We need a benchtop automatic screwdriving machine with two work tables, so the operator can load one while the machine works on the other. The buyers are small and mid-sized factories that assemble electrical fittings and now drive screws by hand. I expect about 200 a year. It's a middle-priced machine: decent parts, nothing exotic. In house we mill, turn, cut and fold sheet, weld, paint and assemble. Suppliers can do castings, mouldings, extrusions, gears, hardening, springs and circuit boards.

The first job is a round plastic socket, 162.6 mm across, two to a table, with a 12 mm boss underneath, 50 off centre. Each takes four M3 x 8 pan-head screws at 0.4 N m, in holes with a 4.2 mm lead-in. The customer's own feeder blows the screws through an 8 x 6 mm hose. Reach has to be 520 x 400 mm over the two tables and 100 mm in height, at 500 mm/s across and 250 mm/s up and down. Allow 5 kg on each table and 5 kg of tool on the head, because people will change tooling.

It must stand on a bench 800 mm deep, be no wider than 1,350 mm with the operator's screen out, no taller than 1,100 mm, and weigh under 85 kg. Supply is 220 V, 600 W at most, and air at 0.5 to 0.6 MPa. Use the 7 inch touch panel we already buy (cut-out 192 x 138); the operator should be able to turn it at least 30 degrees towards himself. Emergency stop has to take the power off the drives without anything dropping, and letting the button out must not start anything. People will lean on it and poke fingers into gaps, so think about that.

# The design

**Two tables, one head**

Only one table is being worked at a time, so a second head would stand idle while the operator loads, and the head is the dearest part. I use one. A gantry travelling over fixed tables would save a drive, but its beam would sweep over the hands loading the other table. So the gantry stands still. The head moves sideways and up and down, and each table has its own front-to-back axis, 358 mm from its neighbour.

The tables carry 5 kg each. With fixture and saddle I estimate 10.4 kg moving. The head comes to about 7.7 kg, or 12.7 kg with 5 kg of added tool. These masses are estimates until weighed.

For X and Y I compare screw and belt. A screw of 10 mm lead needs 3,000 rpm for 500 mm/s, where a stepper has little torque left. A 24-tooth pulley of 3 mm pitch moves 72 mm a turn, so 417 rpm is enough. On its 11.46 mm radius, 1.2 N m running gives about 100 N and 2 N m held gives 170 N. Before friction that accelerates the head at 100/12.7 = 7.9 m/s² and a table at 100/10.4 = 9.6 m/s². All three axes share one drive: motor, pulley, idler, tensioner and belt clamp. A bracket carries the outer end of the motor shaft, so the belt pulls between two bearings.

Z is different, because it must not fall. On the same pulley, 8 kg of slide, driver and tool would hang 0.9 N m on the motor. On a 12 x 10 ball screw it is 0.14 N m, and 0.45 N m running lifts 250 N against the 78 N weight. The motor has a spring-applied brake. An angular-contact pair at the top locates the screw, and the lower bearing is free to slide.

**Guides and frame**

The bit can press with about 107 N: up to 45 from the driver's spring, sized below, and 62 from the driver with 5 kg of tool on it. At the frontmost hole that acts 228 mm ahead of the Y saddle's middle. With two blocks 80 mm apart, the front one takes 107/2 + 107 × 228/80 = 358 N. A block of a 20 mm profile guide holds about 27 kN at rest and some 270 N m of roll, against 107 × 0.038 = 4 N m here, so one rail under each table is enough. X has two 15 mm rails 70 mm apart, because the bit hangs well forward of the beam.

The table is 6 mm plate. On risers no longer than the saddle it would overhang them by 166 mm at the front hole and dip about 0.6 mm under 107 N. So the risers, bars of 20 x 15, run on to 8 mm from the table's front edge and are screwed to it there too. Two bars and the plate have 15,100 mm⁴ against the plate's 3,850, and the hole is 158 mm ahead of the saddle's edge: 107 × 158³/(3 × 70,000 × 15,100) = 0.13 mm.

A solid 20 mm steel base plate of 750 x 685 would weigh 81 kg by itself. I weld the base from 2 mm sheet over two 40 mm square tubes instead. The eight pads under the Y beds are faced to one plane after welding. The columns are 40 x 80 x 2 tube. Taken as free cantilevers 440 mm long, they give 0.09 mm when X pushes 170 N. Dowels set columns and beam, so the gantry goes back where it was.

**From the hose into the hole**

The screw's head is 5.6 mm across and the hose bore is 6. The screw is over 10 mm long, so it cannot turn over on the way. It enters the nose by a branch at 35 degrees and drops between two sprung jaws. Its head rests 5 mm above their tips, so the point stands 3 mm out. The jaws stop 2 mm above the boss, and the point is therefore 1 mm in the hole before the bit pushes. Nose and jaws are hardened O1, ground where they fit. The brief lists no grinding, so who does it is still open.

I could press the screw home with Z, but that motor can reach 670 N. A 16 mm air cylinder moves the driver instead, over 60 mm and through a spring. The spring has 12 mm of float, more than the screw's 8, so the cylinder can finish its stroke while the screw is still going in. I expect 22 to 45 N from the spring, plus 13 N of driver weight, to be tested. At 0.5 MPa the cylinder gives 173 mm² × 0.5 = 86 N. Driver and 5 kg of tool weigh 62 N, so it can lift them.

A 100 W servo at 3,000 rpm gives 0.32 N m, too little for 0.4. The 150 W one gives 0.48 N m and has the same 40 mm flange. It drives the bit directly through a coupling.

An M3 point is about 2.3 mm across, so the 4.2 lead-in forgives 0.9 mm. The nest pocket uses 0.1, its key 0.3 at the hole, the jaws 0.15, the columns 0.09 and an encoder step 72/4,000 = 0.02. That leaves some 0.2 mm for squareness, belt, teaching and the socket's own moulding tolerance, which must be asked of the buyer. A ring in each pocket has one gap for the boss. Turned wrongly, the socket sits 9 mm too high and cannot be clamped.

**How 200 a year shapes the pieces**

Folded sheet, sawn bar and milled plate need some jigs, but no dies or moulds. The Y beds and the beam are the exception. They are long, need walls and ledges all along, and use enough metal for an extrusion die. On each, the rail seats and the rails' holes are then cut in one set-up. The nests are routed from phenolic laminate. Guides, screw, motors, belts, valves, chains and controls are bought.

**Fingers, elbows and the stop button**

The saddles reach round fixed covers, so no bellows is needed. A lip on each Y bed reaches out under the cover and narrows the way to the belt to 11 mm, which a thin fingertip could still enter. A cover that is leant on comes down on polyethylene glides before its edge touches the saddle.

The stop button acts on a safety relay. A contactor cuts the drives, the brake closes and the air is dumped, while a check valve keeps the driver up. The relay pulls in again only after a reset button is pressed and the contactor has proved open.

**Wiring, assembly and service**

The head's cables rise in the right column and reach it through two snap-open chains. They lie in one layer, air tubes between power and signals. The screw hose stays outside, tied to the Z chain. The electrical units stand under the three decks, clear of the beds, and are wired from above before the decks go on. The saddles overlap the decks, so for service a deck has to be unscrewed and slid out to the front.

Y modules, beam, Z module and driver are each built on the bench. The welded base gets its feet, buttons, fans and inlet, then the beds, floor plate and wiring, decks, saddles and tables. Left column, beam and right column follow, then the head, chains and screen. Belts are tightened by a jack screw in an end plate; the key for the X belt passes through the left column, once its cover strip is off.

**Against the brief**

The model below still lacks the strips for the finger gaps, the clamp sensors, and the guards with their light curtains. No machine may be released until all three are in.

- Reach 520 x 400 x 100: met. The saddles stop 3 mm short of their buffers at both ends of X and Y.
- Speeds, 5 kg on each table and 5 kg of tool: the drives have the force by the sums above; full speed under full load is to be tested.
- 0.4 N m: met, 0.48 continuous. Finding the hole every time: to be tested.
- Bench 800 deep: met, 702 over the base and its rear sockets. At the ends of travel a table's nest runs 89 mm out in front, and its rear clamp's handle 89 mm out behind. The screw hose loops up to 200 mm behind, so the bench can't stand against a wall; whether that suits the buyers is still to be asked. In front of the nests 800 - 702 - 89 leaves 9 mm of bench, so the light curtains must hang out past its edge.
- Width 1,350: met, about 1,225 with the screen at its widest and the head at the far left, where its cable chain stands out past the column. The side guards must fit into the 125 mm left. Height 1,100: met, about 992 with Z fully up.
- Mass 85 kg: to be weighed. I plan with 75 kg, which is what the pieces add up to.
- 600 W: to be tested. Full ratings add up to 350 + 75 + 150 = 575 W before losses, but they never all run together. With a tenth lost they would draw about 640, so the highest load in the cycle has to be worked out first.
- 220 V and air at 0.5 to 0.6 MPa: met. The mains units are made for 220 V, and at 0.5 the cylinder's 86 N lifts the 62.
- Screen turned 30 degrees: met, 43.
- Stop without dropping or restarting: to be tested on the first machine; the circuit is laid out for both. If its only contactor welds shut, though, the drives stay live: a second must go in series, unless the risk assessment shows that one will do.
- Leaning on the covers, the 1.2 mm decks and the tables: to be tested, after their stresses are worked out for a load agreed with the buyer. Fingers: missed at the Y covers and the beam's cover, where gaps of about 11 mm remain. Flexible strips must close them and part only round the saddle; whether a fingertip can still push through, and how much they drag on the belts, is to be tested.
- Feeder hose and touch panel: met, with a 6 mm bore and the 192 x 138 cut-out.
- Middle price: not costed. The parts list has to be priced before release.

Weak spots remain. At the front hole the table can also sag about 0.1 mm between its risers, before counting the nest's stiffness, and the saddle's sides bend under them; the whole dip is to be measured. No sensor watches the clamps: an open rear one stands about 425 mm above the bench and would hit the nose. An open front one would let a wrongly turned socket under the nose. Every clamp needs a sensor that keeps its table from starting, and the head from crossing over it, until the clamp is shut. Where the sensors sit, and how their wires follow a moving table, has to be worked out. There is no light curtain, and a table can push 170 N, so the installation needs its own risk assessment. The sides, the back and the space between the tables must be guarded, and a light curtain in front of each table must stop that table while a hand is inside, and the head too if it is on that table's side of the middle. The buttons, which the model below still has on the base, would then be behind the curtains, and must move out in front of them. Stopping distances and separate safe cut-offs for each table and the head have to be worked out, and 85 - 75 leaves about 10 kg for it all.

design.py (build123d, millimetres) builds the pieces and their assembly, and ends with product, the parts list, where each made piece names the folder of its shop programs. Part 1 of 5:

FILE: design.py
"""Dual-platform automatic screwdriving machine: two Y tables under a fixed gantry with one blow-fed X-Z head."""

import math
from functools import cache

from build123d import *


UP, DOWN, LEFT, RIGHT, FRONT, REAR = (0, 0, 1), (0, 0, -1), (-1, 0, 0), (1, 0, 0), (0, -1, 0), (0, 1, 0)
CUT, BOTH, HERE = Mode.SUBTRACT, (-1, 1), Location()
PITCH = {3: 0.5, 4: 0.7, 5: 0.8, 6: 1, 8: 1.25, 10: 1.5, 16: 1.5}  # ISO metric; M16 is the fine thread of ISO 6432
CLEARANCE = {3: 3.4, 4: 4.5, 5: 5.5, 6: 6.6, 8: 9, 10: 11}
CAP_HEAD = {3: 5.5, 4: 7, 5: 8.5, 6: 10, 8: 13}  # ISO 4762
SINK = {4: 4.5, 5: 5}  # depth of their counterbores
CLINCH = {3: (4.2, 6.3, 1.5), 4: (5.4, 7.9, 2)}  # self-clinching nuts: hole, body, height
LEAD_IN, PROFILE_R = 0.4, 0.5


def sin(degrees):
    return math.sin(math.radians(degrees))


def cos(degrees):
    return math.cos(math.radians(degrees))


def seats(way, points):
    """Places for screws and their holes: each one's z axis points out of the work, along way."""
    return [Location(Plane(point, z_dir=way)) for point in points]


def sunk(places, depth):
    return [place * Pos(0, 0, -depth) for place in places]


def behind(places, grip):
    """Places for the nuts of screws."""
    return [place * Rot(180, 0, 0) for place in sunk(places, grip)]


def on(frames, places):
    return [frame * place for frame in frames for place in places]


def row(count, pitch):
    return [(k - (count - 1) / 2) * pitch for k in range(count)]


def four(across, along, z):
    return [(i * across / 2, j * along / 2, z) for j in BOTH for i in BOTH]


# ---- Base, in the machine's frame
WIDTH, DEPTH = 750, 685
SIDE_X = WIDTH / 2
BASE_Z, KNEE_Z, TOP_Z, LEAN = 35, 72, 159, 30
SHELL, SKIN, SHEET = 2, 1.2, 1.5  # thicknesses of the shell, the covers and the boxes
BROW_Y = (TOP_Z - KNEE_Z) * sin(LEAN) / cos(LEAN)
WELL_Y = (70, 670)  # the opening that the Y modules and the decks fill
SILL, TOP_FLANGE, BOTTOM_FLANGE = 25, 25, 45
FRONT_PATH = [(SILL, BASE_Z), (0, BASE_Z), (0, KNEE_Z), (BROW_Y, TOP_Z), (WELL_Y[0] - 1, TOP_Z)]
REAR_PATH = [(WELL_Y[1] + 1, TOP_Z), (DEPTH, TOP_Z), (DEPTH, BASE_Z), (DEPTH - SILL, BASE_Z)]
DECK_X, DECK_Y = 356, (63, 683)
FEET = seats(UP, [(x, y + DEPTH / 2, z) for x, y, z in four(704, DEPTH - 84, BASE_Z)])
FOOT_PAD = (30, 8)
TUBE, TUBE_WALL, TUBE_Y = 40, 2, (105, 550)
BED_PAD = (20, 6)  # on the cross tubes; all eight are faced in one set-up after welding
PAD, PAD_Y, PAD_Z = 8, (470, 580), (46, 152)
PANEL = Location(Plane((0, BROW_Y / 2, (KNEE_Z + TOP_Z) / 2), x_dir=RIGHT, z_dir=(0, -cos(LEAN), sin(LEAN))))
FASCIA = (534, 88, 1)
FASCIA_SCREWS = seats(UP, [(x, y, FASCIA[2]) for x in row(3, 259) for y in row(2, 76)])
BUTTON_HOLE = 22.3  # IEC 60947-5-1, size D22
GREEN, YELLOW, STOP = ([Pos(x, 0, FASCIA[2]) for x in xs] for xs in (row(2, 356), row(2, 106), [0]))
LEGEND = 1
FANS = [Location(Plane((SIDE_X, y, 97), x_dir=REAR, z_dir=RIGHT)) for y in (235, 315, 395)]
FAN_DEPTH, FAN_GUARD = 25, 1.6
FAN_SCREWS = seats(UP, four(50, 50, FAN_GUARD))  # 60 mm fan
INLET = Location(Plane((-270, DEPTH, 97), x_dir=LEFT, z_dir=REAR))  # IEC 60320 C14
INLET_SCREWS = seats(UP, [(x, 0, 3) for x in row(2, 60)])
FEEDER_SOCKET, BLOW_OUTLET = seats(REAR, [(285, DEPTH, 75), (320, DEPTH, 75)])
AIR_ELBOW = Pos(322, 657, TOP_Z + SKIN) * Rot(0, 0, -65)

# ---- Electrical plate
TRAY, TRAY_X, TRAY_Y = 3, 347, (12, 673)
TRAY_SCREWS = seats(DOWN, [(s * 339, y, BASE_Z - TRAY) for s in BOTH for y in (90, 260, 425, 595)]
    + [(x, y, BASE_Z - TRAY) for y in (18, 667) for x in row(2, 300)])
# Every unit stands under one of the three decks, clear of the Y beds: it is wired from above and lifts straight out
SUPPLY_48, SUPPLY_24 = (Pos(-300, y, BASE_Z) * Rot(0, 0, 90) for y in (390, 200))
AMPLIFIER, MANIFOLD = Pos(0, 463, BASE_Z) * Rot(0, 0, 180), Pos(299.5, 445, BASE_Z) * Rot(0, 0, -90)
DRIVERS = [Pos(x, y, BASE_Z) * Rot(0, 0, turn) for x, turn in ((70, 90), (295, -90)) for y in (190, 316)]
# Length, width, height and terminals; supplies and drivers stand on edge
SUPPLY_48_SIZE, SUPPLY_24_SIZE, AMPLIFIER_SIZE, DRIVER_SIZE = (215, 30, 115, 9), (99, 30, 97, 5), (150, 130, 42, 12), (104, 34, 75, 14)
MANIFOLD_SIZE, VALVES, LUG = (90, 60, 22), row(4, 21), 2
DIN, DIN_LENGTH = Pos(-39, 232, BASE_Z) * Rot(0, 0, 90), 210  # top-hat rails to EN 60715, 35 x 7.5
MAINS_DIN, MAINS_DIN_LENGTH = Pos(0, 618, BASE_Z), 172
ON_DIN = {"PLC": (DIN * Pos(-13, 0, 0), (182, 90, 75, 24)), "Safety relay": (DIN * Pos(92, 0, 0), (22.5, 99, 105, 4)),
    "Terminal strip": (MAINS_DIN * Pos(-43, 0, 0), (83, 48, 40, 16)), "Breaker": (MAINS_DIN * Pos(20, 0, 0), (36, 82, 68, 2)),
    "Contactor": (MAINS_DIN * Pos(63, 0, 0), (45, 58, 58, 4))}
BOARD, BOARD_SIZE, STANDOFF = Pos(-40, 368, BASE_Z), (90, 56, 1.6), 10
BOARD_HOLES = four(BOARD_SIZE[0] - 10, BOARD_SIZE[1] - 10, 0)
SUPPLY_PLUG, PLC_PLUG, COIL_PLUGS = (-31, 20), (4, -20), [(7 + x, 20) for x in row(4, 14)]  # coils: dump, feed and blow valves, Z brake
PAD_EARTH = (568, 62)
EARTH = [Pos(-300, 600, BASE_Z), Location(Plane((SHELL + PAD - SIDE_X, *PAD_EARTH), x_dir=REAR, z_dir=RIGHT))]  # on the plate, and on the welded shell

# ---- Belt drive of X, Y1 and Y2: z = 0 is the floor of the bed, y runs along the belt
FLOOR, SADDLE_Z, SADDLE = 6, 30, 8
TEETH, TOOTH_PITCH, BELT_WIDTH, BELT_BACK, BELT_Z = 24, 3, 15, 1.3, 8.5  # HTD 3M
PULLEY_R = TEETH * TOOTH_PITCH / math.tau - 0.38
PULLEY_Z, FLANGE_D = (7, 25), 28
MOTOR, MOTOR_FLANGE, MOTOR_PILOT, MOTOR_SHAFT = 57, 5, 38.1, 21  # NEMA 23
MOTOR_SCREWS = seats(DOWN, four(47.14, 47.14, -MOTOR_FLANGE))
MOTOR_LENGTH, BRAKE_MOTOR_LENGTH, LONG_SHAFT = 96, 102, 38
PULLEY_SCREWS = seats(RIGHT, [(8.5, 0, 3.8)]) + seats(REAR, [(0, 9, 3.8)])  # the first bears on the shaft's flat
B688, B708 = (8, 16, 5), (8, 22, 7)
# A bracket reaches over the pulley and carries the shaft's end, so that the belt pulls between two bearings
BRACKET, BRACKET_Y, BRACKET_Z = 24, (-12, 15, 29), (26, 34)
BRACKET_SCREWS = seats(UP, [(x, 23, BRACKET_Z[1] - 4) for x in row(2, 14)])
BELT_NOTCH = (27, 34)  # in both ends of each saddle, for that bracket and the idler slide
IDLER_BEARING_Z = (BELT_Z, BELT_Z + BELT_WIDTH - B688[2])
SPACER = (8.1, 10.4, BELT_WIDTH - 2 * B688[2])  # it bears on the inner rings only
# The idler stands on a slide of angle 40 x 40 x 4; a jack screw in the end plate draws it, and two screws from above clamp it
ANGLE, ANGLE_WALL, ANGLE_Y, ANGLE_WIDTH = 40, 4, -32, 26
ANGLE_SCREWS = seats(UP, [(x, -19, ANGLE_WALL) for x in row(2, 16)])
POST_TOP, JACK_Z, TAKE_UP = BELT_Z + BELT_WIDTH - 0.3, 30, 6
PRESS, SLIP, DOWEL = 0.02, 0.03, 5  # on the diameter of a dowel: where it is pressed in, and where it locates
PIN, PIN_LENGTH, PIN_DEPTH = 3, 12, 7  # the small dowels of the head
SEAT_FIT, JOURNAL_FIT = 0.012, 0.006  # N7 and k5 at the small bearings
CLAMP_BACK, CLAMP_TEETH, CLAMP_PLATE, TOOTH_GAP = 22, 14, 4, (1.8, 1.3)
CLAMP_LENGTH = CLAMP_TEETH * TOOTH_PITCH  # a gap for every tooth under the plate
BELT_BED = (BELT_Z - 0.2, BELT_Z + BELT_WIDTH + 0.2)
CLAMP_SCREWS = seats(RIGHT, [(CLAMP_BACK, y, z) for y in row(2, 30) for z in (5.4, 26.4)])
CLAMP_BOLTS = seats(UP, [(17.2, y, SADDLE_Z + SADDLE) for y in row(2, 14)])
FLAG_SCREWS = seats(DOWN, [(-9, y, SADDLE_Z - SKIN) for y in row(2, 11)])
SENSOR_SCREWS, SENSOR_LEAD = seats(UP, [(0, y, 4) for y in row(2, 19)]), Pos(0, 22, 0)
BUSH_D, BUSH_LENGTH = 8.5, 12  # cable bushes
BUFFER, BUFFER_Z = 15, 35.5  # the buffers meet the saddle, above its guide blocks
GLIDE = (12, 8)  # a cover that is leant on comes down on these pads before its lips touch the saddle
# Profile rails: width, height, screw, its grip; their blocks: width, height over the rail's foot, length, hole pattern
RAIL_15, RAIL_20, RAIL_PITCH = (15, 12.5, 4, 7.2), (20, 17.5, 5, 9), 60
BLOCK_TAP, SPOT_FACE = 6, 1  # depth of the blocks' threads; the Y saddle is spot-faced for its screws
SHOULDER = (3, 2)  # the rails of X and Y are pushed against it
BLOCK_15, SHORT_BLOCK_15, BLOCK_20 = (34, 24, 56.8, (26, 26)), (34, 24, 40, (26, 0)), (44, 30, 77.5, (32, 36))


def rail_screws(rail, length):
    return seats(UP, [(0, y, rail[3]) for y in row(int((length - 10) // RAIL_PITCH) + 1, RAIL_PITCH)])


def block_screws(guide, grip):
    return seats(UP, sorted(set(four(*guide[3], guide[1] + grip))))


def din_screws(length):
    return seats(UP, [(x, 0, 1) for x in row(2, length - 20)])


# ---- Y modules: x = 0 is the table's centre line, z = 0 the floor of the bed
TABLE_X, FLOOR_Z = 179, 152
MODULES = [Pos(s * TABLE_X, 0, FLOOR_Z) for s in BOTH]
Y_RANGE = (-90, 310)
BED_X, BED_WALL, BED_TOP, LEDGE_X, LEDGE = 66, 2.5, 29, 90, 3
GUARD_X, GUARD = 74.5, 2  # a lip under the cover keeps fingers from the belt
DECK_EDGE = GUARD_X + 0.3
BED_BOLTS = [seats(UP, [(x, y, 0) for x in xs]) for y, xs in zip(TUBE_Y, ((-45, 57), (-45, 37)))]
DECK_SCREWS = seats(UP, [(s * 86, y, TOP_Z + SKIN - FLOOR_Z) for s in BOTH for y in (100, 370, 640)])
Y_RAIL, Y_RAIL_LENGTH = Pos(0, 372, 0), 574
Y_MOTOR, Y_SPAN, Y_HOME = Pos(37, 630, 0), 504, Pos(37, 165, 0)
Y_SADDLE, Y_SADDLE_LENGTH, Y_BLOCKS = Pos(0, 262, 0), 140, [Pos(0, y, 0) for y in row(2, 80)]
Y_GLIDES = seats(UP, four(132, 120, SADDLE_Z + SADDLE))
END_PLATE, COVER_X, COVER_Y, COVER_TOP, COVER_LIP = 10, 81, (72, 688), 48, 8.5
HEM = 2  # the lips are curled inward and run up again this far, which stiffens the long covers
Y_ENDS = [Pos(0, 74, 0), Pos(0, WELL_Y[1], 0) * Rot(0, 0, 180)]
Y_END_SCREWS = seats(DOWN, [(x, END_PLATE / 2, -FLOOR) for x in row(2, 108)])
Y_COVER_SCREWS = seats(UP, [(x, END_PLATE / 2, COVER_TOP) for x in row(2, 100)])
Y_BUFFER = seats(REAR, [(0, END_PLATE, BUFFER_Z)])
Y_JACK = seats(FRONT, [(Y_MOTOR.position.X, SINK[4], JACK_Z)])
RISER, RISER_X, RISER_Y = (20, 15), 97, (-238, 62)  # from the saddle's middle; they run forward to stiffen the table
TABLE_WIDTH, TABLE_Y, TABLE = 214, (16, 420), 6
TABLE_Z = SADDLE_Z + SADDLE + RISER[1]
RISER_HOLES, RISER_TAPS = (-50, -10, 10, 50), (-225, -135)
TABLE_SCREWS = on([Y_SADDLE], seats(UP, [(s * RISER_X, y, TABLE_Z + TABLE) for s in BOTH for y in RISER_HOLES]))
RISER_SCREWS = on([Y_SADDLE], seats(UP, [(s * RISER_X, y, TABLE_Z + TABLE) for s in BOTH for y in RISER_TAPS]))

# ---- Fixture: the origin is the middle of the nest's underside
FIXTURE = Pos(0, 188, TABLE_Z + TABLE)
NEST = (179, 374, 35)
WORK_D, POCKET_Y, POCKET_DEPTH, NOTCH = 162.6, row(2, 181), 20, (62, 12)
POCKET_D, POCKET_LAND, POCKET_MOUTH = WORK_D + 0.2, 5, 170  # a taper leads the work onto a land too short to wedge it
RELIEF_D, NEST_FLOOR = 146, 6
KEY_BOSS, KEY_Y = 12, 50  # the boss under the work
# A ring stands in each pocket with one gap for that boss: turned any other way, the work lies 9 too high to be clamped
KEY_RING, KEY_Z, KEY_GAP, KEY_LEAD = (92, 108), (16, 26), KEY_BOSS + 0.2, (3, 30)
NEST_SCREWS = seats(UP, [(x, y, NEST_FLOOR) for y in POCKET_Y for x in row(2, 60)])
DOWELS = seats(UP, [(0, y, -TABLE) for y in POCKET_Y])
WORK_SCREWS, WORK_LEAD = [(x, y, POCKET_DEPTH) for x, y, _ in four(76, 126, 0)], 1.5
SOCKETS = [Pos(x, y, 14) for x, y in ((-49, 10), (-27, -39), (27, -39), (49, 10))]
TOGGLES = [Pos(-45, 0, NEST[2]), Pos(-9, NEST[1] / 2 + 3, NEST[2]) * Rot(0, 0, -90)]
TOGGLE_SCREWS = seats(UP, [(x - 18, y, z) for x, y, z in four(22, 26, 2)])
ARM_PIN, KNEE_PIN, LINK_PIN, HANDLE_PIN = (-7, 16), (-4, 25), (-33, 6), (-21.5, 13)  # shut, the handle's pin lies 0.45 past centre
TOGGLE_OPEN, BAR_Z, FINGER_X = 78, (22, 32), 36  # open, the arm has risen 95 degrees and its weight keeps it on the stop
FINGER = (22, 135, 6)
FINGERS = [Pos(FINGER_X, 0, BAR_Z[1]), Pos(FINGER_X, 0, BAR_Z[1]) * Rot(0, 0, 90)]
FINGER_HOLES, SPINDLE_Y, PAD_SQUEEZE = 12, -82, 1

# ---- Gantry
COLUMN, COLUMN_WALL, COLUMN_Y, COLUMN_TOP, CAP = (40, 80), 2, 520, 639, 5
COLUMN_X = SIDE_X + COLUMN[0] / 2
FOOT_BOLTS = [(y, z) for y in (COLUMN_Y - 20, COLUMN_Y + 20) for z in (58, 133)]  # M8
DUCT_D, DUCT_Z, OUTLET_D = 40, 82, 30  # cable ways; the grommets pass the servo's plugs
HAND_HOLES = [(COLUMN_Y, z) for z in (DUCT_Z, 475, 572)]  # under the right column's strip, where the cables turn
FOOT_DOWELS = [(COLUMN_Y + y, DUCT_Z) for y in row(2, 58)]
COLUMN_BACK = COLUMN_Y + COLUMN[1] / 2
OUTLETS = seats(REAR, [(COLUMN_X, COLUMN_BACK, 545 + z) for z in row(3, -40)])
STRIP, STRIP_SCREWS = (68, 598), [(COLUMN_Y + y, z) for y in row(2, 56) for z in (100, 340, 600)]
# The beam's frame: x points down, y along the beam, z forward from its web
BEAM_Z, BEAM_FACE, BEAM_HEIGHT = 572.5, 472, 135
BEAM = Location(Plane((0, COLUMN_Y, BEAM_Z), x_dir=DOWN, z_dir=FRONT))
BEAM_HALF, BEAM_FRONT, BEAM_BACK, BEAM_FLANGE, BEAM_BOSS = 65.5, 29, -34, 4, 12
BEAM_END, COVER_FRONT = SIDE_X - END_PLATE, COLUMN_Y - BEAM_FACE
BEAM_BOLTS = [(s * 56.5, z) for s in BOTH for z in (-3, -28)]  # M6
BEAM_DOWELS = [(s * 56.5, -15.5) for s in BOTH]  # they carry the beam while it is bolted, and keep its place
DOWEL_ROOM = 0.2  # round the lower one in the column, for the scatter of their distance
BEAM_EARTH = Location(Plane((0, 270, -FLOOR), x_dir=RIGHT, z_dir=DOWN))
X_RAIL_X, X_RAIL_LENGTH, X_PAD = 35, 728, (17, SADDLE_Z - BLOCK_15[1])
X_RAILS = [Pos(s * X_RAIL_X, 0, X_PAD[1]) for s in BOTH]
X_BLOCKS = [Pos(*point) for point in four(2 * X_RAIL_X, 132, X_PAD[1])]
X_MOTOR, X_SPAN, X_HOME = Pos(0, 335, 0), 658.5, Pos(0, -265, 0)
X_ENDS = [Pos(0, -SIDE_X, 0), Pos(0, SIDE_X, 0) * Rot(0, 0, 180)]
X_END_SCREWS = seats(FRONT, [(s * X_RAIL_X, 0, 0) for s in BOTH])
X_BUFFER = seats(REAR, [(X_RAIL_X, END_PLATE, BUFFER_Z)])
X_JACK = seats(FRONT, [(0, SINK[4], JACK_Z)])
X_COVER_SCREWS = seats(UP, [(x, END_PLATE / 2, COVER_FRONT) for x in row(2, 118)])
TROUGH_Y, TROUGH_Z = (528, 641), BEAM_Z + BEAM_HALF
TROUGH_SCREWS = seats(UP, [(x, 535.5, TROUGH_Z + SHEET) for x in row(4, 220)])
HEAD_X, X_RANGE = 220, (-480, 40)
X_SADDLE, X_SADDLE_LENGTH = Pos(0, HEAD_X, 0), 174
X_GLIDES = seats(UP, four(104, 36, SADDLE_Z + SADDLE))
BRIDGE, BRIDGE_X, BRIDGE_BOLT_X = 15, 78, row(2, 38)
BRIDGES, BRIDGE_DOWEL = [Pos(s * BRIDGE_X, 0, SADDLE_Z + SADDLE) * Rot(0, 0, 90 - 90 * s) for s in BOTH], seats(DOWN, [(0, 9.5, 0)])
BRIDGE_BOLTS = seats(DOWN, [(s * BRIDGE_X, y, SADDLE_Z) for s in BOTH for y in BRIDGE_BOLT_X])

# ---- Z module: x = 0 is the head's centre line, y and z are the machine's
HEAD = Pos(HEAD_X, 0, 0)
Z_RANGE, Z_LEAD = (-78, 22), 10
PLATE, Z_HALF, Z_FRONT = 8, 28, 393
Z_BACK = COLUMN_Y - SADDLE_Z - SADDLE - BRIDGE
Z_FACE = Z_BACK - PLATE
SCREW_Y = 416
LOWER_Z, UPPER_Z, MOUNT_Z = (452, 464), (664, 682), (712, 722)  # bearing blocks and motor mount
Z_SHELF_SCREWS = [seats(REAR, [(x, Z_BACK - SINK[5], sum(z) / 2) for x in row(2, 38)]) for z in (LOWER_Z, UPPER_Z, MOUNT_Z)]
Z_SHELF_PINS = [seats(REAR, [(x, Z_FACE, sum(z) / 2) for x in row(2, 20)]) for z in (LOWER_Z, UPPER_Z, MOUNT_Z)]
Z_COVER_SCREWS = [[(y, sum(z) / 2) for y in (402, 444)] for z in (LOWER_Z, UPPER_Z)]
HOOD_Y, HOOD_Z, HOOD_SCREWS = (Z_FRONT, 500), (662, 686, 741), [(y, sum(MOUNT_Z) / 2) for y in (404, 428)]
KEY_SLOT_Y, KEY_SLOT_Z, KEY_SLOT = 406, (694, 707), 8  # a key reaches the coupling through hood and cover
Z_RAIL, Z_RAIL_LENGTH = Location(Plane.XZ.shift_origin((0, 0, 564)).offset(-Z_FACE)), 196
RAIL_PIN_X = -(RAIL_15[0] + PIN) / 2  # the rails of Z and of the feed are pushed against two pins
Z_RAIL_PINS = seats(REAR, [(RAIL_PIN_X, Z_FACE, Z_RAIL.position.Z + z) for z in row(2, 120)])
CARRIER_Z, CARRIER_LENGTH, CARRIER_HALF, CARRIER_PLATE = 592, 86, 24, 6
Z_BLOCKS = [Location(Plane.XZ.shift_origin((0, 0, CARRIER_Z + z)).offset(-Z_FACE)) for z in row(2, 46)]
NUT_D, NUT_Z, NUT_FLANGE, RIB_Y = 24, (574, 598), 8, SCREW_Y - 16
NUT_SCREWS = seats(UP, [(x, SCREW_Y, NUT_Z[1] + NUT_FLANGE) for x in row(2, 32)])
STEADY_FLOAT = 1  # the lower bearing slides this far each way in its seat, so the thrust pair alone locates the screw
STEADY_Z = LOWER_Z[1] - STEADY_FLOAT - B688[2]
NIP, RETAINER, LOCK_NUT = 0.5, 5, 6  # even the narrowest thrust bearings stand proud, so that the retainer clamps them
THRUST_TOP = UPPER_Z[1] + NIP
THRUST_Z = THRUST_TOP - 2 * B708[2]
RETAINER_SCREWS = seats(UP, [(x, SCREW_Y + y, z) for x, y, z in four(24, 24, THRUST_TOP + RETAINER)])
Z_MOTOR = Pos(0, SCREW_Y, MOUNT_Z[1]) * Rot(0, 180, 0)
Z_BUFFER = 6  # they meet the carrier's plate
Z_BUFFERS = seats(UP, [(0, 431, LOWER_Z[1])]) + seats(DOWN, [(0, 431, UPPER_Z[0])])
# A pin on the carrier passes through the slot of the Z home sensor, so an overrun ends on the buffer
Z_SENSOR, Z_SENSOR_WAY = Pos(-21, 408, UPPER_Z[0]) * Rot(0, 180, 0), Pos(0, 16.5, 0)
VANE, VANE_LENGTH, VANE_DEPTH = Pos(Z_SENSOR.position.X, Z_SENSOR.position.Y, NUT_Z[1]), 40, 11
FINE_PITCH = 1  # M8 x 1 of the lock nut
SHELF, POST = 4, 3  # thicknesses of the chains' brackets
SENSOR_WAY = seats(REAR, [(0, Z_BACK + SHELF, 703)])
SHELF_Z, SHELF_Y, SHELF_EAR = 775, 637, (52, 76)  # the chain shelf behind the head
SHELF_EARTH = Pos(18, 520, SHELF_Z) * Rot(0, 0, 90)
SHELF_SCREWS = seats(REAR, [(x, Z_BACK + SHELF, z) for x in row(2, 38) for z in (688, 702)])
POST_X, POST_Y, POST_HEIGHT = -7, 484, 57
POST_SCREWS = seats(UP, [(POST_X + x, POST_Y + 16, SHELF_Z + POST) for x in row(2, 26)])

# ---- Slide, driver and nose, in the head's frame
SLIDE_HALF, SLIDE_Y, SLIDE_Z = 22.5, 376, (369, 821)
SLIDE_SCREWS = seats(FRONT, [(0, SLIDE_Y, CARRIER_Z + 10 + z) for z in row(3, 16)])
FEED, FLOAT = 60, 12  # the float is longer than the screw, so the spring alone sets the bit's thrust
FEED_RAIL, FEED_RAIL_LENGTH = Location(Plane.XZ.shift_origin((0, 0, 512)).offset(-SLIDE_Y)), 260
FEED_RAIL_PINS = seats(REAR, [(RAIL_PIN_X, SLIDE_Y, FEED_RAIL.position.Z + z) for z in row(2, 240)])
FEED_BLOCKS = [Location(Plane.XZ.shift_origin((0, 0, z)).offset(-SLIDE_Y)) for z in (523, 590)]
DRIVER_Y = SLIDE_Y - BLOCK_15[1] - PLATE
SERVO, SERVO_LENGTH, SERVO_PILOT = 40, 105, 30  # 40 mm servo flange: bolt circle 46, shaft 8
BIT_Y = DRIVER_Y - 1 - SERVO / 2
SERVO_Z, QUILL_Z = (523, 536), (484, 498)  # motor shelf; bearing block
SERVO_SCREWS = seats(UP, four(46 * cos(45), 46 * cos(45), 5))
SERVO_FRONT = BIT_Y - 22
SERVO_SHELF_SCREWS = seats(FRONT, [(x, SERVO_FRONT + 4.5, SERVO_Z[0] + 5.5) for x in row(2, 20)])
QUILL_SCREWS = seats(REAR, [(x, DRIVER_Y + PLATE - SINK[4], sum(QUILL_Z) / 2) for x in row(2, 14)])
# Dowels put servo, spindle and nose on one axis
SERVO_PINS = seats(REAR, [(x, DRIVER_Y, SERVO_SHELF_SCREWS[0].position.Z) for x in row(2, 9)])
QUILL_PINS = seats(REAR, [(x, DRIVER_Y, sum(QUILL_Z) / 2) for x in row(2, 28)])
HOLDER_Z, BIT_Z, BIT_LENGTH = (462, 510), 375, 100
BIT_SCREW = seats(FRONT, [(0, -5.5, 8)])
CYLINDER_X, CYLINDER_Y, CYLINDER_Z, CYLINDER_LENGTH = 29.5, 364, (648, 660), 123
CYLINDER_SEAT, CYLINDER_NUT, SOCKET_ROOM = 8, (22, 6), 32  # the nose stands in a plain hole, and its nut locks it with the ports to the right
CYLINDER_SCREWS = seats(FRONT, [(x, CYLINDER_Y - 7.5, sum(CYLINDER_Z) / 2) for x in (-12, 8)])
PORTS = [Location(Plane((10, 0, z), x_dir=way, z_dir=RIGHT)) for z, way in ((9, FRONT), (CYLINDER_LENGTH - 9, DOWN))]
AIR_TUBE = 4
LUG_Z, SPRING_LENGTH, SPRING_D, SPRING_WIRE = (582, 592), 34, 11, 1.2
LUG_SCREWS = seats(FRONT, [(CYLINDER_X + x, DRIVER_Y, sum(LUG_Z) / 2) for x in row(2, 14)])
DEPTH_SENSOR = Location(Plane((SLIDE_HALF, SLIDE_Y + PLATE / 2, 517.5), x_dir=UP, z_dir=RIGHT))  # it sees the feed lug when the screw is home
DEPTH_SCREWS = seats(UP, [(x, 0, 7) for x in (-10, 0)])
SPLITTER, SPLITTER_SIZE = Location(Plane((-2, SLIDE_Y, 722), x_dir=UP, z_dir=FRONT)), (44, 16, 10)  # the slide's three sensors plug in here
SPLITTER_SCREWS = seats(UP, [(x, 0, SPLITTER_SIZE[2]) for x in row(2, 34)])
FOOT_Y, FOOT_TOP, CLAMP_Y, CLAMP_TOP, SLIT = 335, 381, (306, 357), 400, 1.5
FOOT_SCREWS = seats(FRONT, [(x, FOOT_Y + 4.5, SLIDE_Z[0] + 6) for x in row(2, 26)])
FOOT_PINS = seats(REAR, [(x, SLIDE_Y, FOOT_SCREWS[0].position.Z) for x in row(2, 14)])
NOSE_CLAMP_PINS = seats(DOWN, [(-7, 342, FOOT_TOP), (7, 353, FOOT_TOP)])
NOSE_CLAMP_SCREWS = seats(UP, [(0, y, CLAMP_TOP - 4.5) for y in (341, 351)])
PINCH_SCREW = seats(RIGHT, [(9, 311.5, (FOOT_TOP + CLAMP_TOP) / 2)])
# The nose's origin is where the feed branch meets the bit's axis; it takes M3 x 8 pan-head screws, ISO 7045, whose heads are 5.6 across
NOSE = Pos(0, BIT_Y, 347)
BRANCH, BRANCH_LENGTH, SOCKET_DEPTH, THROAT, NOSE_WEB, NOSE_TOP, SHANK = 35, 24, 7, 6.2, 6, 25, 11
NOSE_FOOT, THROAT_DEPTH, BIT_GUIDE, EAR_ROOT = -3, 11, 4.3, 0.5
BRANCH_WAY = (0, -sin(BRANCH), cos(BRANCH))
JAW_WIDTH, JAW_TIP, JAW_PIN, JAW_SPRING_Z, JAW_GAP, JAW_OPEN = 9, -28, (9.5, 13), 20.5, 1, 5.8
JAW_SPRING = (3, 0.4, 5.2)  # outside, wire, fitted length
JAW_CLEAR = 2  # of the jaws' tips over the work; the waiting screw stands 3 out of them, so its point is in the hole before the bit pushes
TUBE_D, TUBE_THICKNESS, TUBE_RUN, TUBE_BEND, TUBE_RISE = 8, 1, 32, 24, 24
COUPLER = (13, 36)  # push-in; the tube's end and the hose butt inside it
STAY = 2  # a plate on the nose clamp steadies the tube
STAY_SCREWS = seats(UP, [(x, 332, CLAMP_TOP + STAY) for x in row(2, 17)])

# ---- Cable chains, whose crossbars snap open: X is 15 x 60 inside and Z 15 x 30, so that all lines lie side by side
LINK, LINK_R, LINK_WALL, LINK_BAR = 32, 10, 6, 2.5
X_LINK_HALF, Z_LINK_HALF = 36, 21
X_CHAIN_SCREWS, Z_CHAIN_SCREWS = (seats(DOWN, [(-26, s * (half - 13), LINK_R - 3) for s in BOTH]) for half in (X_LINK_HALF, Z_LINK_HALF))
# Start of the chain, reach and rise to its other end, links, bend radius, camber in degrees a mm
X_CHAIN = (Location(Plane((362, 599, TROUGH_Z + SHEET + LINK_R + 0.5), x_dir=LEFT, z_dir=UP)), 208, SHELF_Z - TROUGH_Z - SHEET - 0.5, 30, 55, 0.024)
Z_CHAIN = (HEAD * Location(Plane((POST_X, POST_Y + LINK_R, SHELF_Z + POST_HEIGHT + 11), x_dir=UP, z_dir=FRONT)), -11, POST_Y - SLIDE_Y + 2 * LINK_R, 10, 62, 0)
X_RESTING = 14  # links that never leave the trough
# Ties hold the screw hose on the outside of the Z chain, and bundle it with the servo's cables below
TIE, TIED_LINKS, HOSE_ON_LINK, BUNDLE_D = (3.6, 1), (9, 5), (-3, -LINK_R - TUBE_D / 2 - 1.5), 17
BUNDLES = [HEAD * Location(Plane(point, x_dir=(-0.1, -0.25, -1), z_dir=(0, 1, -0.25))) for point in ((-16, 301, 693), (-19, 294, 666))]

# ---- Signal tower, screen and air unit
TOWER, TOWER_D = Pos(-COLUMN_X, COLUMN_Y, COLUMN_TOP + CAP), 44
TOWER_SCREWS = seats(UP, four(24, 36, 14))
LENS_Z, LENS, LENS_RING = 127, 36, 4
HINGE, HINGE_PLATE, HINGE_REACH = Pos(COLUMN_X + 2, COLUMN_Y - COLUMN[1] / 2, 564), (36, 140, 8), 22
HINGE_SCREWS = seats(FRONT, [(0, -HINGE_PLATE[2], z) for z in row(2, 121)])
KNUCKLE, KNUCKLE_END, WASHER, WAVE = 18, 48, 1.6, 0.6
HINGE_PAD, DOUBLER = 6, 4  # behind the column's wall and the housing's
# The doubler is stitch-welded to the housing's end wall; its ears are welded to the top and bottom walls, ahead of the back's flanges
DOUBLER_LENGTH, DOUBLER_MARGIN, DOUBLER_EAR = 150, 4, 18
BAR, BAR_GAP, ARM, ARM_LENGTH, ARM_TAIL, ARM_WEB = 20, 32, 12, 147, 14, 16
PIVOT = HINGE * Pos(0, -HINGE_REACH, 0)
HOUSING, SCREEN, CUT_OUT, TILT = (240, 168, 40), (204, 145, 6), (192, 138), 20  # cut-out of a 7 inch panel
SCREEN_AT = PIVOT * Pos(ARM_LENGTH + HOUSING[0] / 2, -20, 5) * Rot(90 - TILT, 0, 0)
HOUSING_BOLTS = seats(RIGHT, [(ARM_LENGTH + SHEET + DOUBLER, 0, z) for z in row(2, 30)])
BACK_SCREWS = [seats((0, s, 0), [(x, s * HOUSING[1] / 2, 9 - HOUSING[2]) for x in row(2, 180)]) for s in BOTH]
SCREEN_DEPTH, SCREEN_CLIPS = 27, [Pos(s * CUT_OUT[0] / 2, y, 0) * Rot(0, 0, 90 - s * 90) for s in BOTH for y in row(2, 90)]
CLIP_SCREW = seats(DOWN, [(-6, 0, -SCREEN_DEPTH - 3)])
SCREEN_BAY = (164, -38, -9)  # the panel's sockets face down in a recess of its back: width, their wall, its floor
SERIAL_PLUG, POWER_PLUG = (Location(Plane((x, SCREEN_BAY[1], -18), x_dir=RIGHT, z_dir=FRONT)) for x in (-10, 25))
SCREEN_GLAND = seats(DOWN, [(-65, -58, -HOUSING[2])])
REGULATOR = Pos(377, 600, 286)
REGULATOR_SCREWS = seats(REAR, [(x, COLUMN_BACK + 2 - REGULATOR.position.Y, 34) for x in (9, 27)])
HOSE_UNION, RING_SENSOR = (Location(Plane((COLUMN_X, COLUMN_BACK, z), x_dir=LEFT, z_dir=REAR)) for z in (390, 430))
HOSE_OFFSET, RING_SCREWS = 20, seats(UP, [(x, 0, 4) for x in row(2, 26)])
SCREEN_PLUG = Pos(COLUMN_X, COLUMN_Y, COLUMN_TOP + CAP)


# ======================================================================== features
def at_x(x):
    return Plane.YZ.offset(x)


def at_y(y):
    """A sketch in x and z that is extruded toward the front."""
    return Plane.XZ.offset(-y)


def at_z(z):
    return Plane.XY.offset(z)


def prism(plane, corners, depth, mode=Mode.ADD):
    """Extrudes a polygon; a corner's third number is its radius."""
    with BuildSketch(plane) as outline:
        Polygon(*[corner[:2] for corner in corners], align=None)
        for u, v, radius in (corner for corner in corners if len(corner) > 2):
            fillet(outline.vertices().sort_by_distance((u, v, 0))[0], radius)
    extrude(outline.sketch, depth, dir=plane.z_dir, mode=mode)


def slab(plane, us, vs, depth, radius=0, mode=Mode.ADD):
    corners = [(us[0], vs[0]), (us[1], vs[0]), (us[1], vs[1]), (us[0], vs[1])]
    prism(plane, [(*corner, radius) if radius else corner for corner in corners], depth, mode)


def block(xs, ys, zs, mode=Mode.ADD):
    with Locations((sum(xs) / 2, sum(ys) / 2, sum(zs) / 2)):
        Box(abs(xs[1] - xs[0]), abs(ys[1] - ys[0]), abs(zs[1] - zs[0]), mode=mode)


def across(size):
    return -size / 2, size / 2


def mirrored(half):
    """A symmetric outline from its right half."""
    return half + [(-u, *rest) for u, *rest in reversed(half)]


def turned(corners, mode=Mode.ADD):
    """Revolves (radius, z) corners about the z axis."""
    with BuildSketch(Plane.XZ) as section:
        Polygon(*corners, align=None)
    revolve(section.sketch.faces(), Axis.Z, mode=mode)


def disc(d, zs, x=0, y=0, mode=Mode.ADD):
    with Locations((x, y, sum(zs) / 2)):
        Cylinder(d / 2, abs(zs[1] - zs[0]), mode=mode)


def boss(places, d, height):
    with Locations(*places):
        Cylinder(d / 2, height, align=(Align.CENTER, Align.CENTER, Align.MIN))


def hexagon(flats, zs, mode=Mode.ADD):
    with BuildSketch(at_z(zs[0])) as outline:
        RegularPolygon(flats / 2, 6, major_radius=False)
    extrude(outline.sketch, zs[1] - zs[0], mode=mode)


def slot(plane, start, end, width, depth, mode=Mode.ADD):
    with BuildSketch(plane) as outline:
        SlotCenterPoint(((start[0] + end[0]) / 2, (start[1] + end[1]) / 2), end, width)
    extrude(outline.sketch, depth, dir=plane.z_dir, mode=mode)


def inset(path, t):
    """The path moved t to its right."""
    normals = [Vector(b[1] - a[1], a[0] - b[0]).normalized() for a, b in zip(path, path[1:])]
    moves = [(m + n) * (t / (1 + m.dot(n))) for m, n in zip([normals[0], *normals], [*normals, normals[-1]])]
    return [(u + move.X, v + move.Y) for (u, v), move in zip(path, moves)]


def folded(plane, path, t, length):
    """Sheet of thickness t, its outer face on a clockwise path, bent to an inside radius of t."""
    outer, inner = ([side[0], *((*corner, radius) for corner in side[1:-1]), side[-1]] for side, radius in ((path, 2 * t), (inset(path, t), t)))
    prism(plane, outer + inner[::-1], length)


def drill(places, d, depth):
    with Locations(*places):
        Cylinder(d / 2, depth, align=(Align.CENTER, Align.CENTER, Align.MAX), mode=CUT)


def cone(places, mouth, d):
    with Locations(*places):
        Cone(d / 2, mouth / 2, (mouth - d) / 2, align=(Align.CENTER, Align.CENTER, Align.MAX), mode=CUT)


def drill_with_point(places, d, depth):
    drill(places, d, depth)
    with Locations(*sunk(places, depth)):
        Cone(0, d / 2, 0.3 * d, align=(Align.CENTER, Align.CENTER, Align.MAX), mode=CUT)


def clear(places, m, depth):
    drill(places, CLEARANCE[m], depth)


def countersink(places, m, depth):
    """For ISO 10642 heads."""
    clear(places, m, depth)
    cone(places, 2.24 * m, CLEARANCE[m])


def counterbore(places, m, sink, depth):
    drill(sunk(places, -sink), CAP_HEAD[m] + 0.5, sink)
    clear(places, m, depth)


def tap(places, m, depth, blind=False):
    drill(places, m, depth)
    if blind:
        drill(places, round(m - PITCH[m] + 0.01, 1), depth + 2 * PITCH[m])


def bore(places, d, depth):
    """A seat with its lead-in."""
    drill(places, d, depth)
    cone(places, d + 2 * LEAD_IN, d)


def pin_seats(places, thickness):
    """Places lie on a joint and point into the piece that the pins are pressed through."""
    drill(sunk(places, -thickness), PIN - PRESS, thickness)


def pin_holes(places):
    drill(places, PIN + SLIP, PIN_DEPTH)


def lug_seats(size):
    """The four screws in the end lugs of a boxed unit."""
    return seats(UP, four(size[0] + 9, size[1] - 12, LUG))


def chain_pins(chain, moved=0):
    """Each pin of a cable chain as a place whose x axis points to the next; moved: how far its far end has gone along the first run."""
    start, reach, rise, links, radius, camber = chain

    def lay(straight, turn):
        pins = [(0, 0, 0)]
        for k in range(links):
            length = (k + 0.5) * LINK
            heading = min(math.degrees(max(length - straight, 0) / radius), turn + camber * (length - links * LINK))
            x, z, _ = pins[-1]
            pins[-1:] = [(x, z, heading), (x + LINK * cos(heading), z + LINK * sin(heading), 180)]
        return pins

    straight, turn, step = (links * LINK - math.pi * radius + reach + moved) / 2, 180, 0.001
    for _ in range(12):
        (x, z, _), (xs, zs, _), (xt, zt, _) = (lay(*trial)[-1] for trial in ((straight, turn), (straight + step, turn), (straight, turn + step)))
        dx, dz, det = reach + moved - x, rise - z, ((xs - x) * (zt - z) - (xt - x) * (zs - z)) / step
        straight, turn = straight + (dx * (zt - z) - dz * (xt - x)) / det, turn + (dz * (xs - x) - dx * (zs - z)) / det
    pins = lay(straight, turn)
    return [start * Pos(x, 0, z) * Rot(0, -heading, 0) for x, z, heading in pins], [b[2] - a[2] for a, b in zip([(0, 0, 0), *pins], pins)]


X_PINS, X_BENDS = chain_pins(X_CHAIN)
Z_PINS, Z_BENDS = chain_pins(Z_CHAIN)
CHAIN_STARTS = [X_CHAIN[0] * Rot(180, 0, 0), Z_CHAIN[0]]
CHAIN_ENDS = [pins[-1] * Rot(0, 0, 180) for pins in (X_PINS, Z_PINS)]
CHAIN_SCREWS = [on([place], screws) for ends in (CHAIN_STARTS, CHAIN_ENDS) for place, screws in zip(ends, (X_CHAIN_SCREWS, Z_CHAIN_SCREWS))]
TROUGH_CHAIN_SCREWS, POST_CHAIN_SCREWS, SHELF_CHAIN_SCREWS, SLIDE_CHAIN_SCREWS = CHAIN_SCREWS
CHAIN_TIES = [Z_PINS[-1] * Pos(7, 0, 0)] + [Z_PINS[k] * Pos(LINK / 2, 0, 0) for k in TIED_LINKS]
SHIM = 0.5  # the X chain's fixed end stands on two washers


# ======================================================================== base
def side_panel(hand):
    with BuildPart() as panel:
        corners = inset(FRONT_PATH, SHELL)[1:4] + inset(REAR_PATH, SHELL)[1:3]
        prism(at_x(SIDE_X - SHELL), [(*corner, SHELL) for corner in corners], SHELL)
        top = [(SIDE_X - TOP_FLANGE, TOP_Z), (SIDE_X, TOP_Z), (SIDE_X, TOP_Z - 8)]
        bottom = [(SIDE_X, BASE_Z + 8), (SIDE_X, BASE_Z), (SIDE_X - BOTTOM_FLANGE, BASE_Z)]
        for path, (y0, y1) in ((top, WELL_Y), (bottom, (SILL + 1, DEPTH - SILL - 1))):
            block((0, WIDTH), (y0 - SHELL, y1 + SHELL), (path[1][1] - 6, path[1][1] + 6), CUT)  # bend reliefs
            folded(at_y(y1), path, SHELL, y1 - y0)
        clear(seats(RIGHT, [(SIDE_X, y, z) for y, z in FOOT_BOLTS]), 8, SHELL)
        drill(seats(RIGHT, [(SIDE_X, y, z) for y, z in FOOT_DOWELS]), DOWEL + 1.5, SHELL)
        drill(seats(RIGHT, [(SIDE_X, COLUMN_Y, DUCT_Z)]), DUCT_D + 1, SHELL)
        clear(sunk(FEET[1::2], -SHELL), 10, SHELL)
        drill(sunk(TRAY_SCREWS[4:8], TRAY), CLINCH[4][0], SHELL)
        if hand > 0:
            drill(FANS, 57, SHELL)
            clear(on(FANS, FAN_SCREWS), 4, 2 * SHELL)
        else:
            for fan in FANS:  # air inlets
                for y, half in zip(row(7, 8), (10, 19, 24, 26, 24, 19, 10)):
                    slot(Plane(fan).offset(-SHELL), (-half, y), (half, y), 4, SHELL, CUT)
            mirror(about=Plane.YZ, mode=Mode.REPLACE)
    return panel.part


def make_right_side():
    return side_panel(1)


def make_left_side():
    return side_panel(-1)


def make_front_panel():
    with BuildPart() as panel:
        folded(at_x(-SIDE_X), FRONT_PATH, SHELL, WIDTH)
        drill(on([PANEL], GREEN + YELLOW + STOP), BUTTON_HOLE, 2 * SHELL)
        drill(on([PANEL], FASCIA_SCREWS), CLINCH[3][0], 2 * SHELL)
        drill(sunk(TRAY_SCREWS[8:10], TRAY), CLINCH[4][0], SHELL)
    return panel.part


def make_rear_panel():
    with BuildPart() as panel:
        folded(at_x(-SIDE_X), REAR_PATH, SHELL, WIDTH)
        slab(Plane(INLET).offset(-SHELL), across(48), across(28), SHELL, 1, CUT)
        drill(on([INLET], INLET_SCREWS), CLINCH[3][0], 3 + SHELL)
        drill([FEEDER_SOCKET, BLOW_OUTLET], 16.3, SHELL)
        drill(sunk(TRAY_SCREWS[10:], TRAY), CLINCH[4][0], SHELL)
    return panel.part


def cross_tube(half, bolts):
    with BuildPart() as tube:
        slab(at_x(-half), across(TUBE), (-TUBE, 0), 2 * half, 2 * TUBE_WALL)
        slab(at_x(-half), across(TUBE - 2 * TUBE_WALL), (TUBE_WALL - TUBE, -TUBE_WALL), 2 * half, TUBE_WALL, CUT)
        drill(seats(UP, [(bolt.position.X, 0, 0) for bolt in on(MODULES, bolts)]), 8.5, TUBE_WALL)  # room for tap and bolt under each pad
    return tube.part


def make_front_tube():
    return cross_tube(SIDE_X - SHELL, BED_BOLTS[0])


def make_rear_tube():
    return cross_tube(SIDE_X - SHELL - PAD, BED_BOLTS[1])


def make_bed_pad():
    with BuildPart() as pad:
        slab(at_z(-BED_PAD[1]), across(BED_PAD[0]), across(BED_PAD[0]), BED_PAD[1], 4)
        tap([HERE], 5, BED_PAD[1])
    return pad.part


def make_column_pad():
    with BuildPart() as pad:
        slab(at_x(0), PAD_Y, PAD_Z, PAD, 4)
        tap(seats(LEFT, [(0, y, z) for y, z in FOOT_BOLTS]), 8, PAD)
        drill(seats(LEFT, [(0, y, z) for y, z in FOOT_DOWELS]), DOWEL - PRESS, PAD)
        drill(seats(LEFT, [(0, COLUMN_Y, DUCT_Z)]), DUCT_D, PAD)
        tap(seats(LEFT, [(0, *PAD_EARTH)]), 4, PAD)
    return pad.part


def make_foot_pad():
    with BuildPart() as pad:
        slab(at_z(0), across(FOOT_PAD[0]), across(FOOT_PAD[0]), FOOT_PAD[1], 4)
        tap(sunk([HERE], -FOOT_PAD[1]), 10, FOOT_PAD[1])
    return pad.part


def deck(xs, elbow=False):
    with BuildPart() as sheet:
        slab(at_z(TOP_Z), xs, DECK_Y, SKIN, 2)
        clear(on(MODULES, DECK_SCREWS), 3, SKIN)
        if elbow:
            drill([AIR_ELBOW], 16.3, SKIN)
    return sheet.part


def make_left_deck():
    return deck((-DECK_X, -TABLE_X - DECK_EDGE))


def make_middle_deck():
    return deck(across(2 * (TABLE_X - DECK_EDGE)))


def make_right_deck():
    return deck((TABLE_X + DECK_EDGE, DECK_X), elbow=True)


def make_button_plate():
    with BuildPart() as plate:
        slab(at_z(0), across(FASCIA[0]), across(FASCIA[1]), FASCIA[2], 2)
        drill(GREEN + YELLOW + STOP, BUTTON_HOLE, FASCIA[2])
        clear(FASCIA_SCREWS, 3, FASCIA[2])
    return plate.part


UNIT_SCREWS = [place * seat for places, size in (([SUPPLY_48], SUPPLY_48_SIZE), ([SUPPLY_24], SUPPLY_24_SIZE), ([AMPLIFIER], AMPLIFIER_SIZE),
    (DRIVERS, DRIVER_SIZE), ([MANIFOLD], MANIFOLD_SIZE))
               for place in places for seat in lug_seats(size)]
DIN_SCREWS = on([DIN], din_screws(DIN_LENGTH)) + on([MAINS_DIN], din_screws(MAINS_DIN_LENGTH))


def make_electrical_plate():
    with BuildPart() as plate:
        notch_x, notch_y = SIDE_X - BOTTOM_FLANGE - 1, 54  # room for the feet
        half = [(notch_x, TRAY_Y[0], 3), (notch_x, TRAY_Y[0] + notch_y, 3), (TRAY_X, TRAY_Y[0] + notch_y, 3),
                (TRAY_X, TRAY_Y[1] - notch_y, 3), (notch_x, TRAY_Y[1] - notch_y, 3), (notch_x, TRAY_Y[1], 3)]
        prism(at_z(BASE_Z - TRAY), mirrored(half), TRAY)
        clear(TRAY_SCREWS, 4, TRAY)
        drill(EARTH[:1], CLINCH[4][0], TRAY)
        tap(UNIT_SCREWS + DIN_SCREWS + on([BOARD], seats(UP, BOARD_HOLES)), 3, LUG + TRAY)
    return plate.part


def make_interface_board():
    with BuildPart() as board:
        slab(at_z(0), across(BOARD_SIZE[0]), across(BOARD_SIZE[1]), BOARD_SIZE[2])
        drill(seats(DOWN, BOARD_HOLES), 3.2, BOARD_SIZE[2])
    return board.part


# ======================================================================== belt drives
def drive_holes(motor, span, home):
    """What a bed or beam needs for its motor, pulley bracket, idler and home sensor."""
    drill([motor], MOTOR_PILOT + 0.1, FLOOR)
    tap(sunk(on([motor * Pos(0, 0, -FLOOR)], MOTOR_SCREWS), MOTOR_FLANGE), 4, FLOOR)
    tap(sunk(on([motor], BRACKET_SCREWS), BRACKET_SCREWS[0].position.Z), 4, FLOOR)
    tap(sunk(on([motor * Pos(0, -span, 0)], ANGLE_SCREWS), ANGLE_WALL), 4, FLOOR)
    tap(sunk(on([home], SENSOR_SCREWS), 4), 3, FLOOR)
    drill([home * SENSOR_LEAD], BUSH_D, FLOOR)


def carriage_holes(belt, length, glides):
    """What a saddle needs for its belt drive and its glide pads."""
    clear(on([belt], CLAMP_BOLTS), 4, SADDLE)
    tap(sunk(on([belt], FLAG_SCREWS), SKIN), 3, SADDLE)
    tap(glides, 4, SADDLE)
    for s in BOTH:
        slab(at_z(SADDLE_Z), [belt.position.X + side for side in across(BELT_NOTCH[0])], sorted((s * (length / 2 - BELT_NOTCH[1]), s * length)), SADDLE, 2, CUT)


def make_pulley_bracket():
    with BuildPart() as bracket:
        (front, post, back), (under, top) = BRACKET_Y, BRACKET_Z
        prism(at_z(0), mirrored([(BRACKET / 2, front, 6), (BRACKET / 2, back)]), top)
        block(across(BRACKET), (front, post), (0, under), CUT)
        below = seats(DOWN, [(0, 0, under)])
        bore(below, B688[1] - SEAT_FIT, B688[2])
        drill(below, 13, top - under)
        counterbore(BRACKET_SCREWS, 4, 4, top)
    return bracket.part

def make_idler_slide():
    with BuildPart() as slide:
        block(across(ANGLE_WIDTH), (ANGLE_Y, ANGLE_Y + ANGLE), (0, ANGLE_WALL))
        block(across(ANGLE_WIDTH), (ANGLE_Y, ANGLE_Y + ANGLE_WALL), (0, ANGLE))
        for x, y, _ in (seat.position for seat in ANGLE_SCREWS):
            slot(at_z(0), *((x, y + end) for end in across(TAKE_UP)), CLEARANCE[4], ANGLE_WALL, CUT)
        countersink(seats(DOWN, [(0, 0, 0)]), 4, ANGLE_WALL)
        tap(seats(FRONT, [(0, ANGLE_Y, JACK_Z)]), 4, ANGLE_WALL)
    return slide.part


POST_PROFILE = [(0, ANGLE_WALL), (7, ANGLE_WALL), (7, PULLEY_Z[0] - 0.5), (5.2, PULLEY_Z[0] - 0.5), (5.2, BELT_Z), (4, BELT_Z), (4, POST_TOP - LEAD_IN),
                (4 - LEAD_IN, POST_TOP), (0, POST_TOP)]


def make_idler_post():
    with BuildPart() as post:
        turned(POST_PROFILE)
        tap(seats(UP, [(0, 0, POST_TOP)]), 4, POST_TOP - ANGLE_WALL)
    return post.part


def make_bearing_spacer():
    with BuildPart() as spacer:
        disc(SPACER[1], (0, SPACER[2]))
        disc(SPACER[0], (0, SPACER[2]), mode=CUT)
    return spacer.part


def make_belt_clamp():
    with BuildPart() as clamp:
        block((PULLEY_R, CLAMP_BACK), across(CLAMP_LENGTH), (2, SADDLE_Z))
        block((0, PULLEY_R + BELT_BACK), across(CLAMP_LENGTH), BELT_BED, CUT)
        clear(CLAMP_SCREWS, 3, CLAMP_BACK)
        tap(sunk(CLAMP_BOLTS, SADDLE), 4, 10, blind=True)
    return clamp.part


def make_clamp_plate():
    with BuildPart() as plate:
        block((PULLEY_R - CLAMP_PLATE, PULLEY_R), across(CLAMP_LENGTH), (2, SADDLE_Z - 0.3))
        for y in row(CLAMP_TEETH, TOOTH_PITCH):  # gaps for the belt's teeth
            slot(at_x(PULLEY_R - TOOTH_GAP[1]), *((y, z) for z in BELT_BED), TOOTH_GAP[0], TOOTH_GAP[1], CUT)
        tap(CLAMP_SCREWS, 3, CLAMP_BACK)
    return plate.part


def make_flag():
    with BuildPart() as flag:
        folded(at_y(10), [(-13.5, SADDLE_Z), (SKIN / 2, SADDLE_Z), (SKIN / 2, 13)], SKIN, 20)
        clear(FLAG_SCREWS, 3, SKIN)
    return flag.part


# ======================================================================== Y modules and fixtures
LEDGE_Z = TOP_Z - FLOOR_Z
BED_SECTION = mirrored([(BED_X, -FLOOR), (BED_X, LEDGE_Z - LEDGE), (LEDGE_X, LEDGE_Z - LEDGE), (LEDGE_X, LEDGE_Z), (BED_X, LEDGE_Z),
                        (BED_X, BED_TOP - GUARD), (GUARD_X, BED_TOP - GUARD), (GUARD_X, BED_TOP), (BED_X - BED_WALL, BED_TOP), (BED_X - BED_WALL, 0)])


def make_y_bed():
    with BuildPart() as bed:
        prism(at_y(WELL_Y[1]), [(*corner, PROFILE_R) for corner in BED_SECTION], WELL_Y[1] - WELL_Y[0])
        block((-RAIL_20[0] / 2 - SHOULDER[0], -RAIL_20[0] / 2), [Y_RAIL.position.Y + end for end in across(Y_RAIL_LENGTH)], (0, SHOULDER[1]))
        tap(sunk(on([Y_RAIL], rail_screws(RAIL_20, Y_RAIL_LENGTH)), RAIL_20[3]), 5, FLOOR)
        drive_holes(Y_MOTOR, Y_SPAN, Y_HOME)
        clear(sum(BED_BOLTS, []), 5, FLOOR)
        clear(on(Y_ENDS, Y_END_SCREWS), 4, FLOOR)
        tap(sunk(DECK_SCREWS, SKIN), 3, LEDGE)
    return bed.part


def make_y_end_plate():
    with BuildPart() as plate:
        slab(at_y(END_PLATE), across(2 * (BED_X - BED_WALL - 0.5)), (0, COVER_TOP - SHEET), END_PLATE, 1)
        tap(sunk(Y_END_SCREWS, FLOOR), 4, 12, blind=True)
        tap(sunk(Y_COVER_SCREWS, SHEET), 3, 8, blind=True)
        tap(Y_BUFFER, 4, 6, blind=True)
        counterbore(Y_JACK, 4, SINK[4], END_PLATE)
    return plate.part


def hemmed_channel(plane, half, top, t, length):
    curl = top - COVER_LIP + 2 * t
    folded(plane, mirrored([(-half, curl), (-half, top)]), t, length)
    with BuildSketch(plane) as hems:
        with Locations(*[(s * (half - 2 * t), curl) for s in BOTH]):
            Circle(2 * t)
            Circle(t, mode=CUT)
            Rectangle(4 * t, 2 * t, align=(Align.CENTER, Align.MIN), mode=CUT)
        with Locations(*[(s * (half - 3.5 * t), curl + HEM / 2) for s in BOTH]):
            Rectangle(t, HEM)
    extrude(hems.sketch, length, dir=plane.z_dir)


def make_y_cover():
    with BuildPart() as cover:
        hemmed_channel(at_y(COVER_Y[1]), COVER_X, COVER_TOP, SHEET, COVER_Y[1] - COVER_Y[0])
        clear(on(Y_ENDS, Y_COVER_SCREWS), 3, SHEET)
    return cover.part


Y_BELT = Pos(Y_MOTOR.position.X, 0, 0)


def make_y_saddle():
    with BuildPart() as saddle:
        slab(at_z(SADDLE_Z), across(TABLE_WIDTH), across(Y_SADDLE_LENGTH), SADDLE, 3)
        counterbore(on(Y_BLOCKS, block_screws(BLOCK_20, SADDLE - SPOT_FACE)), 5, SPOT_FACE, SADDLE)
        carriage_holes(Y_BELT, Y_SADDLE_LENGTH, Y_GLIDES)
        tap(seats(DOWN, [(s * RISER_X, y, SADDLE_Z) for s in BOTH for y in RISER_HOLES]), 5, SADDLE)
    return saddle.part
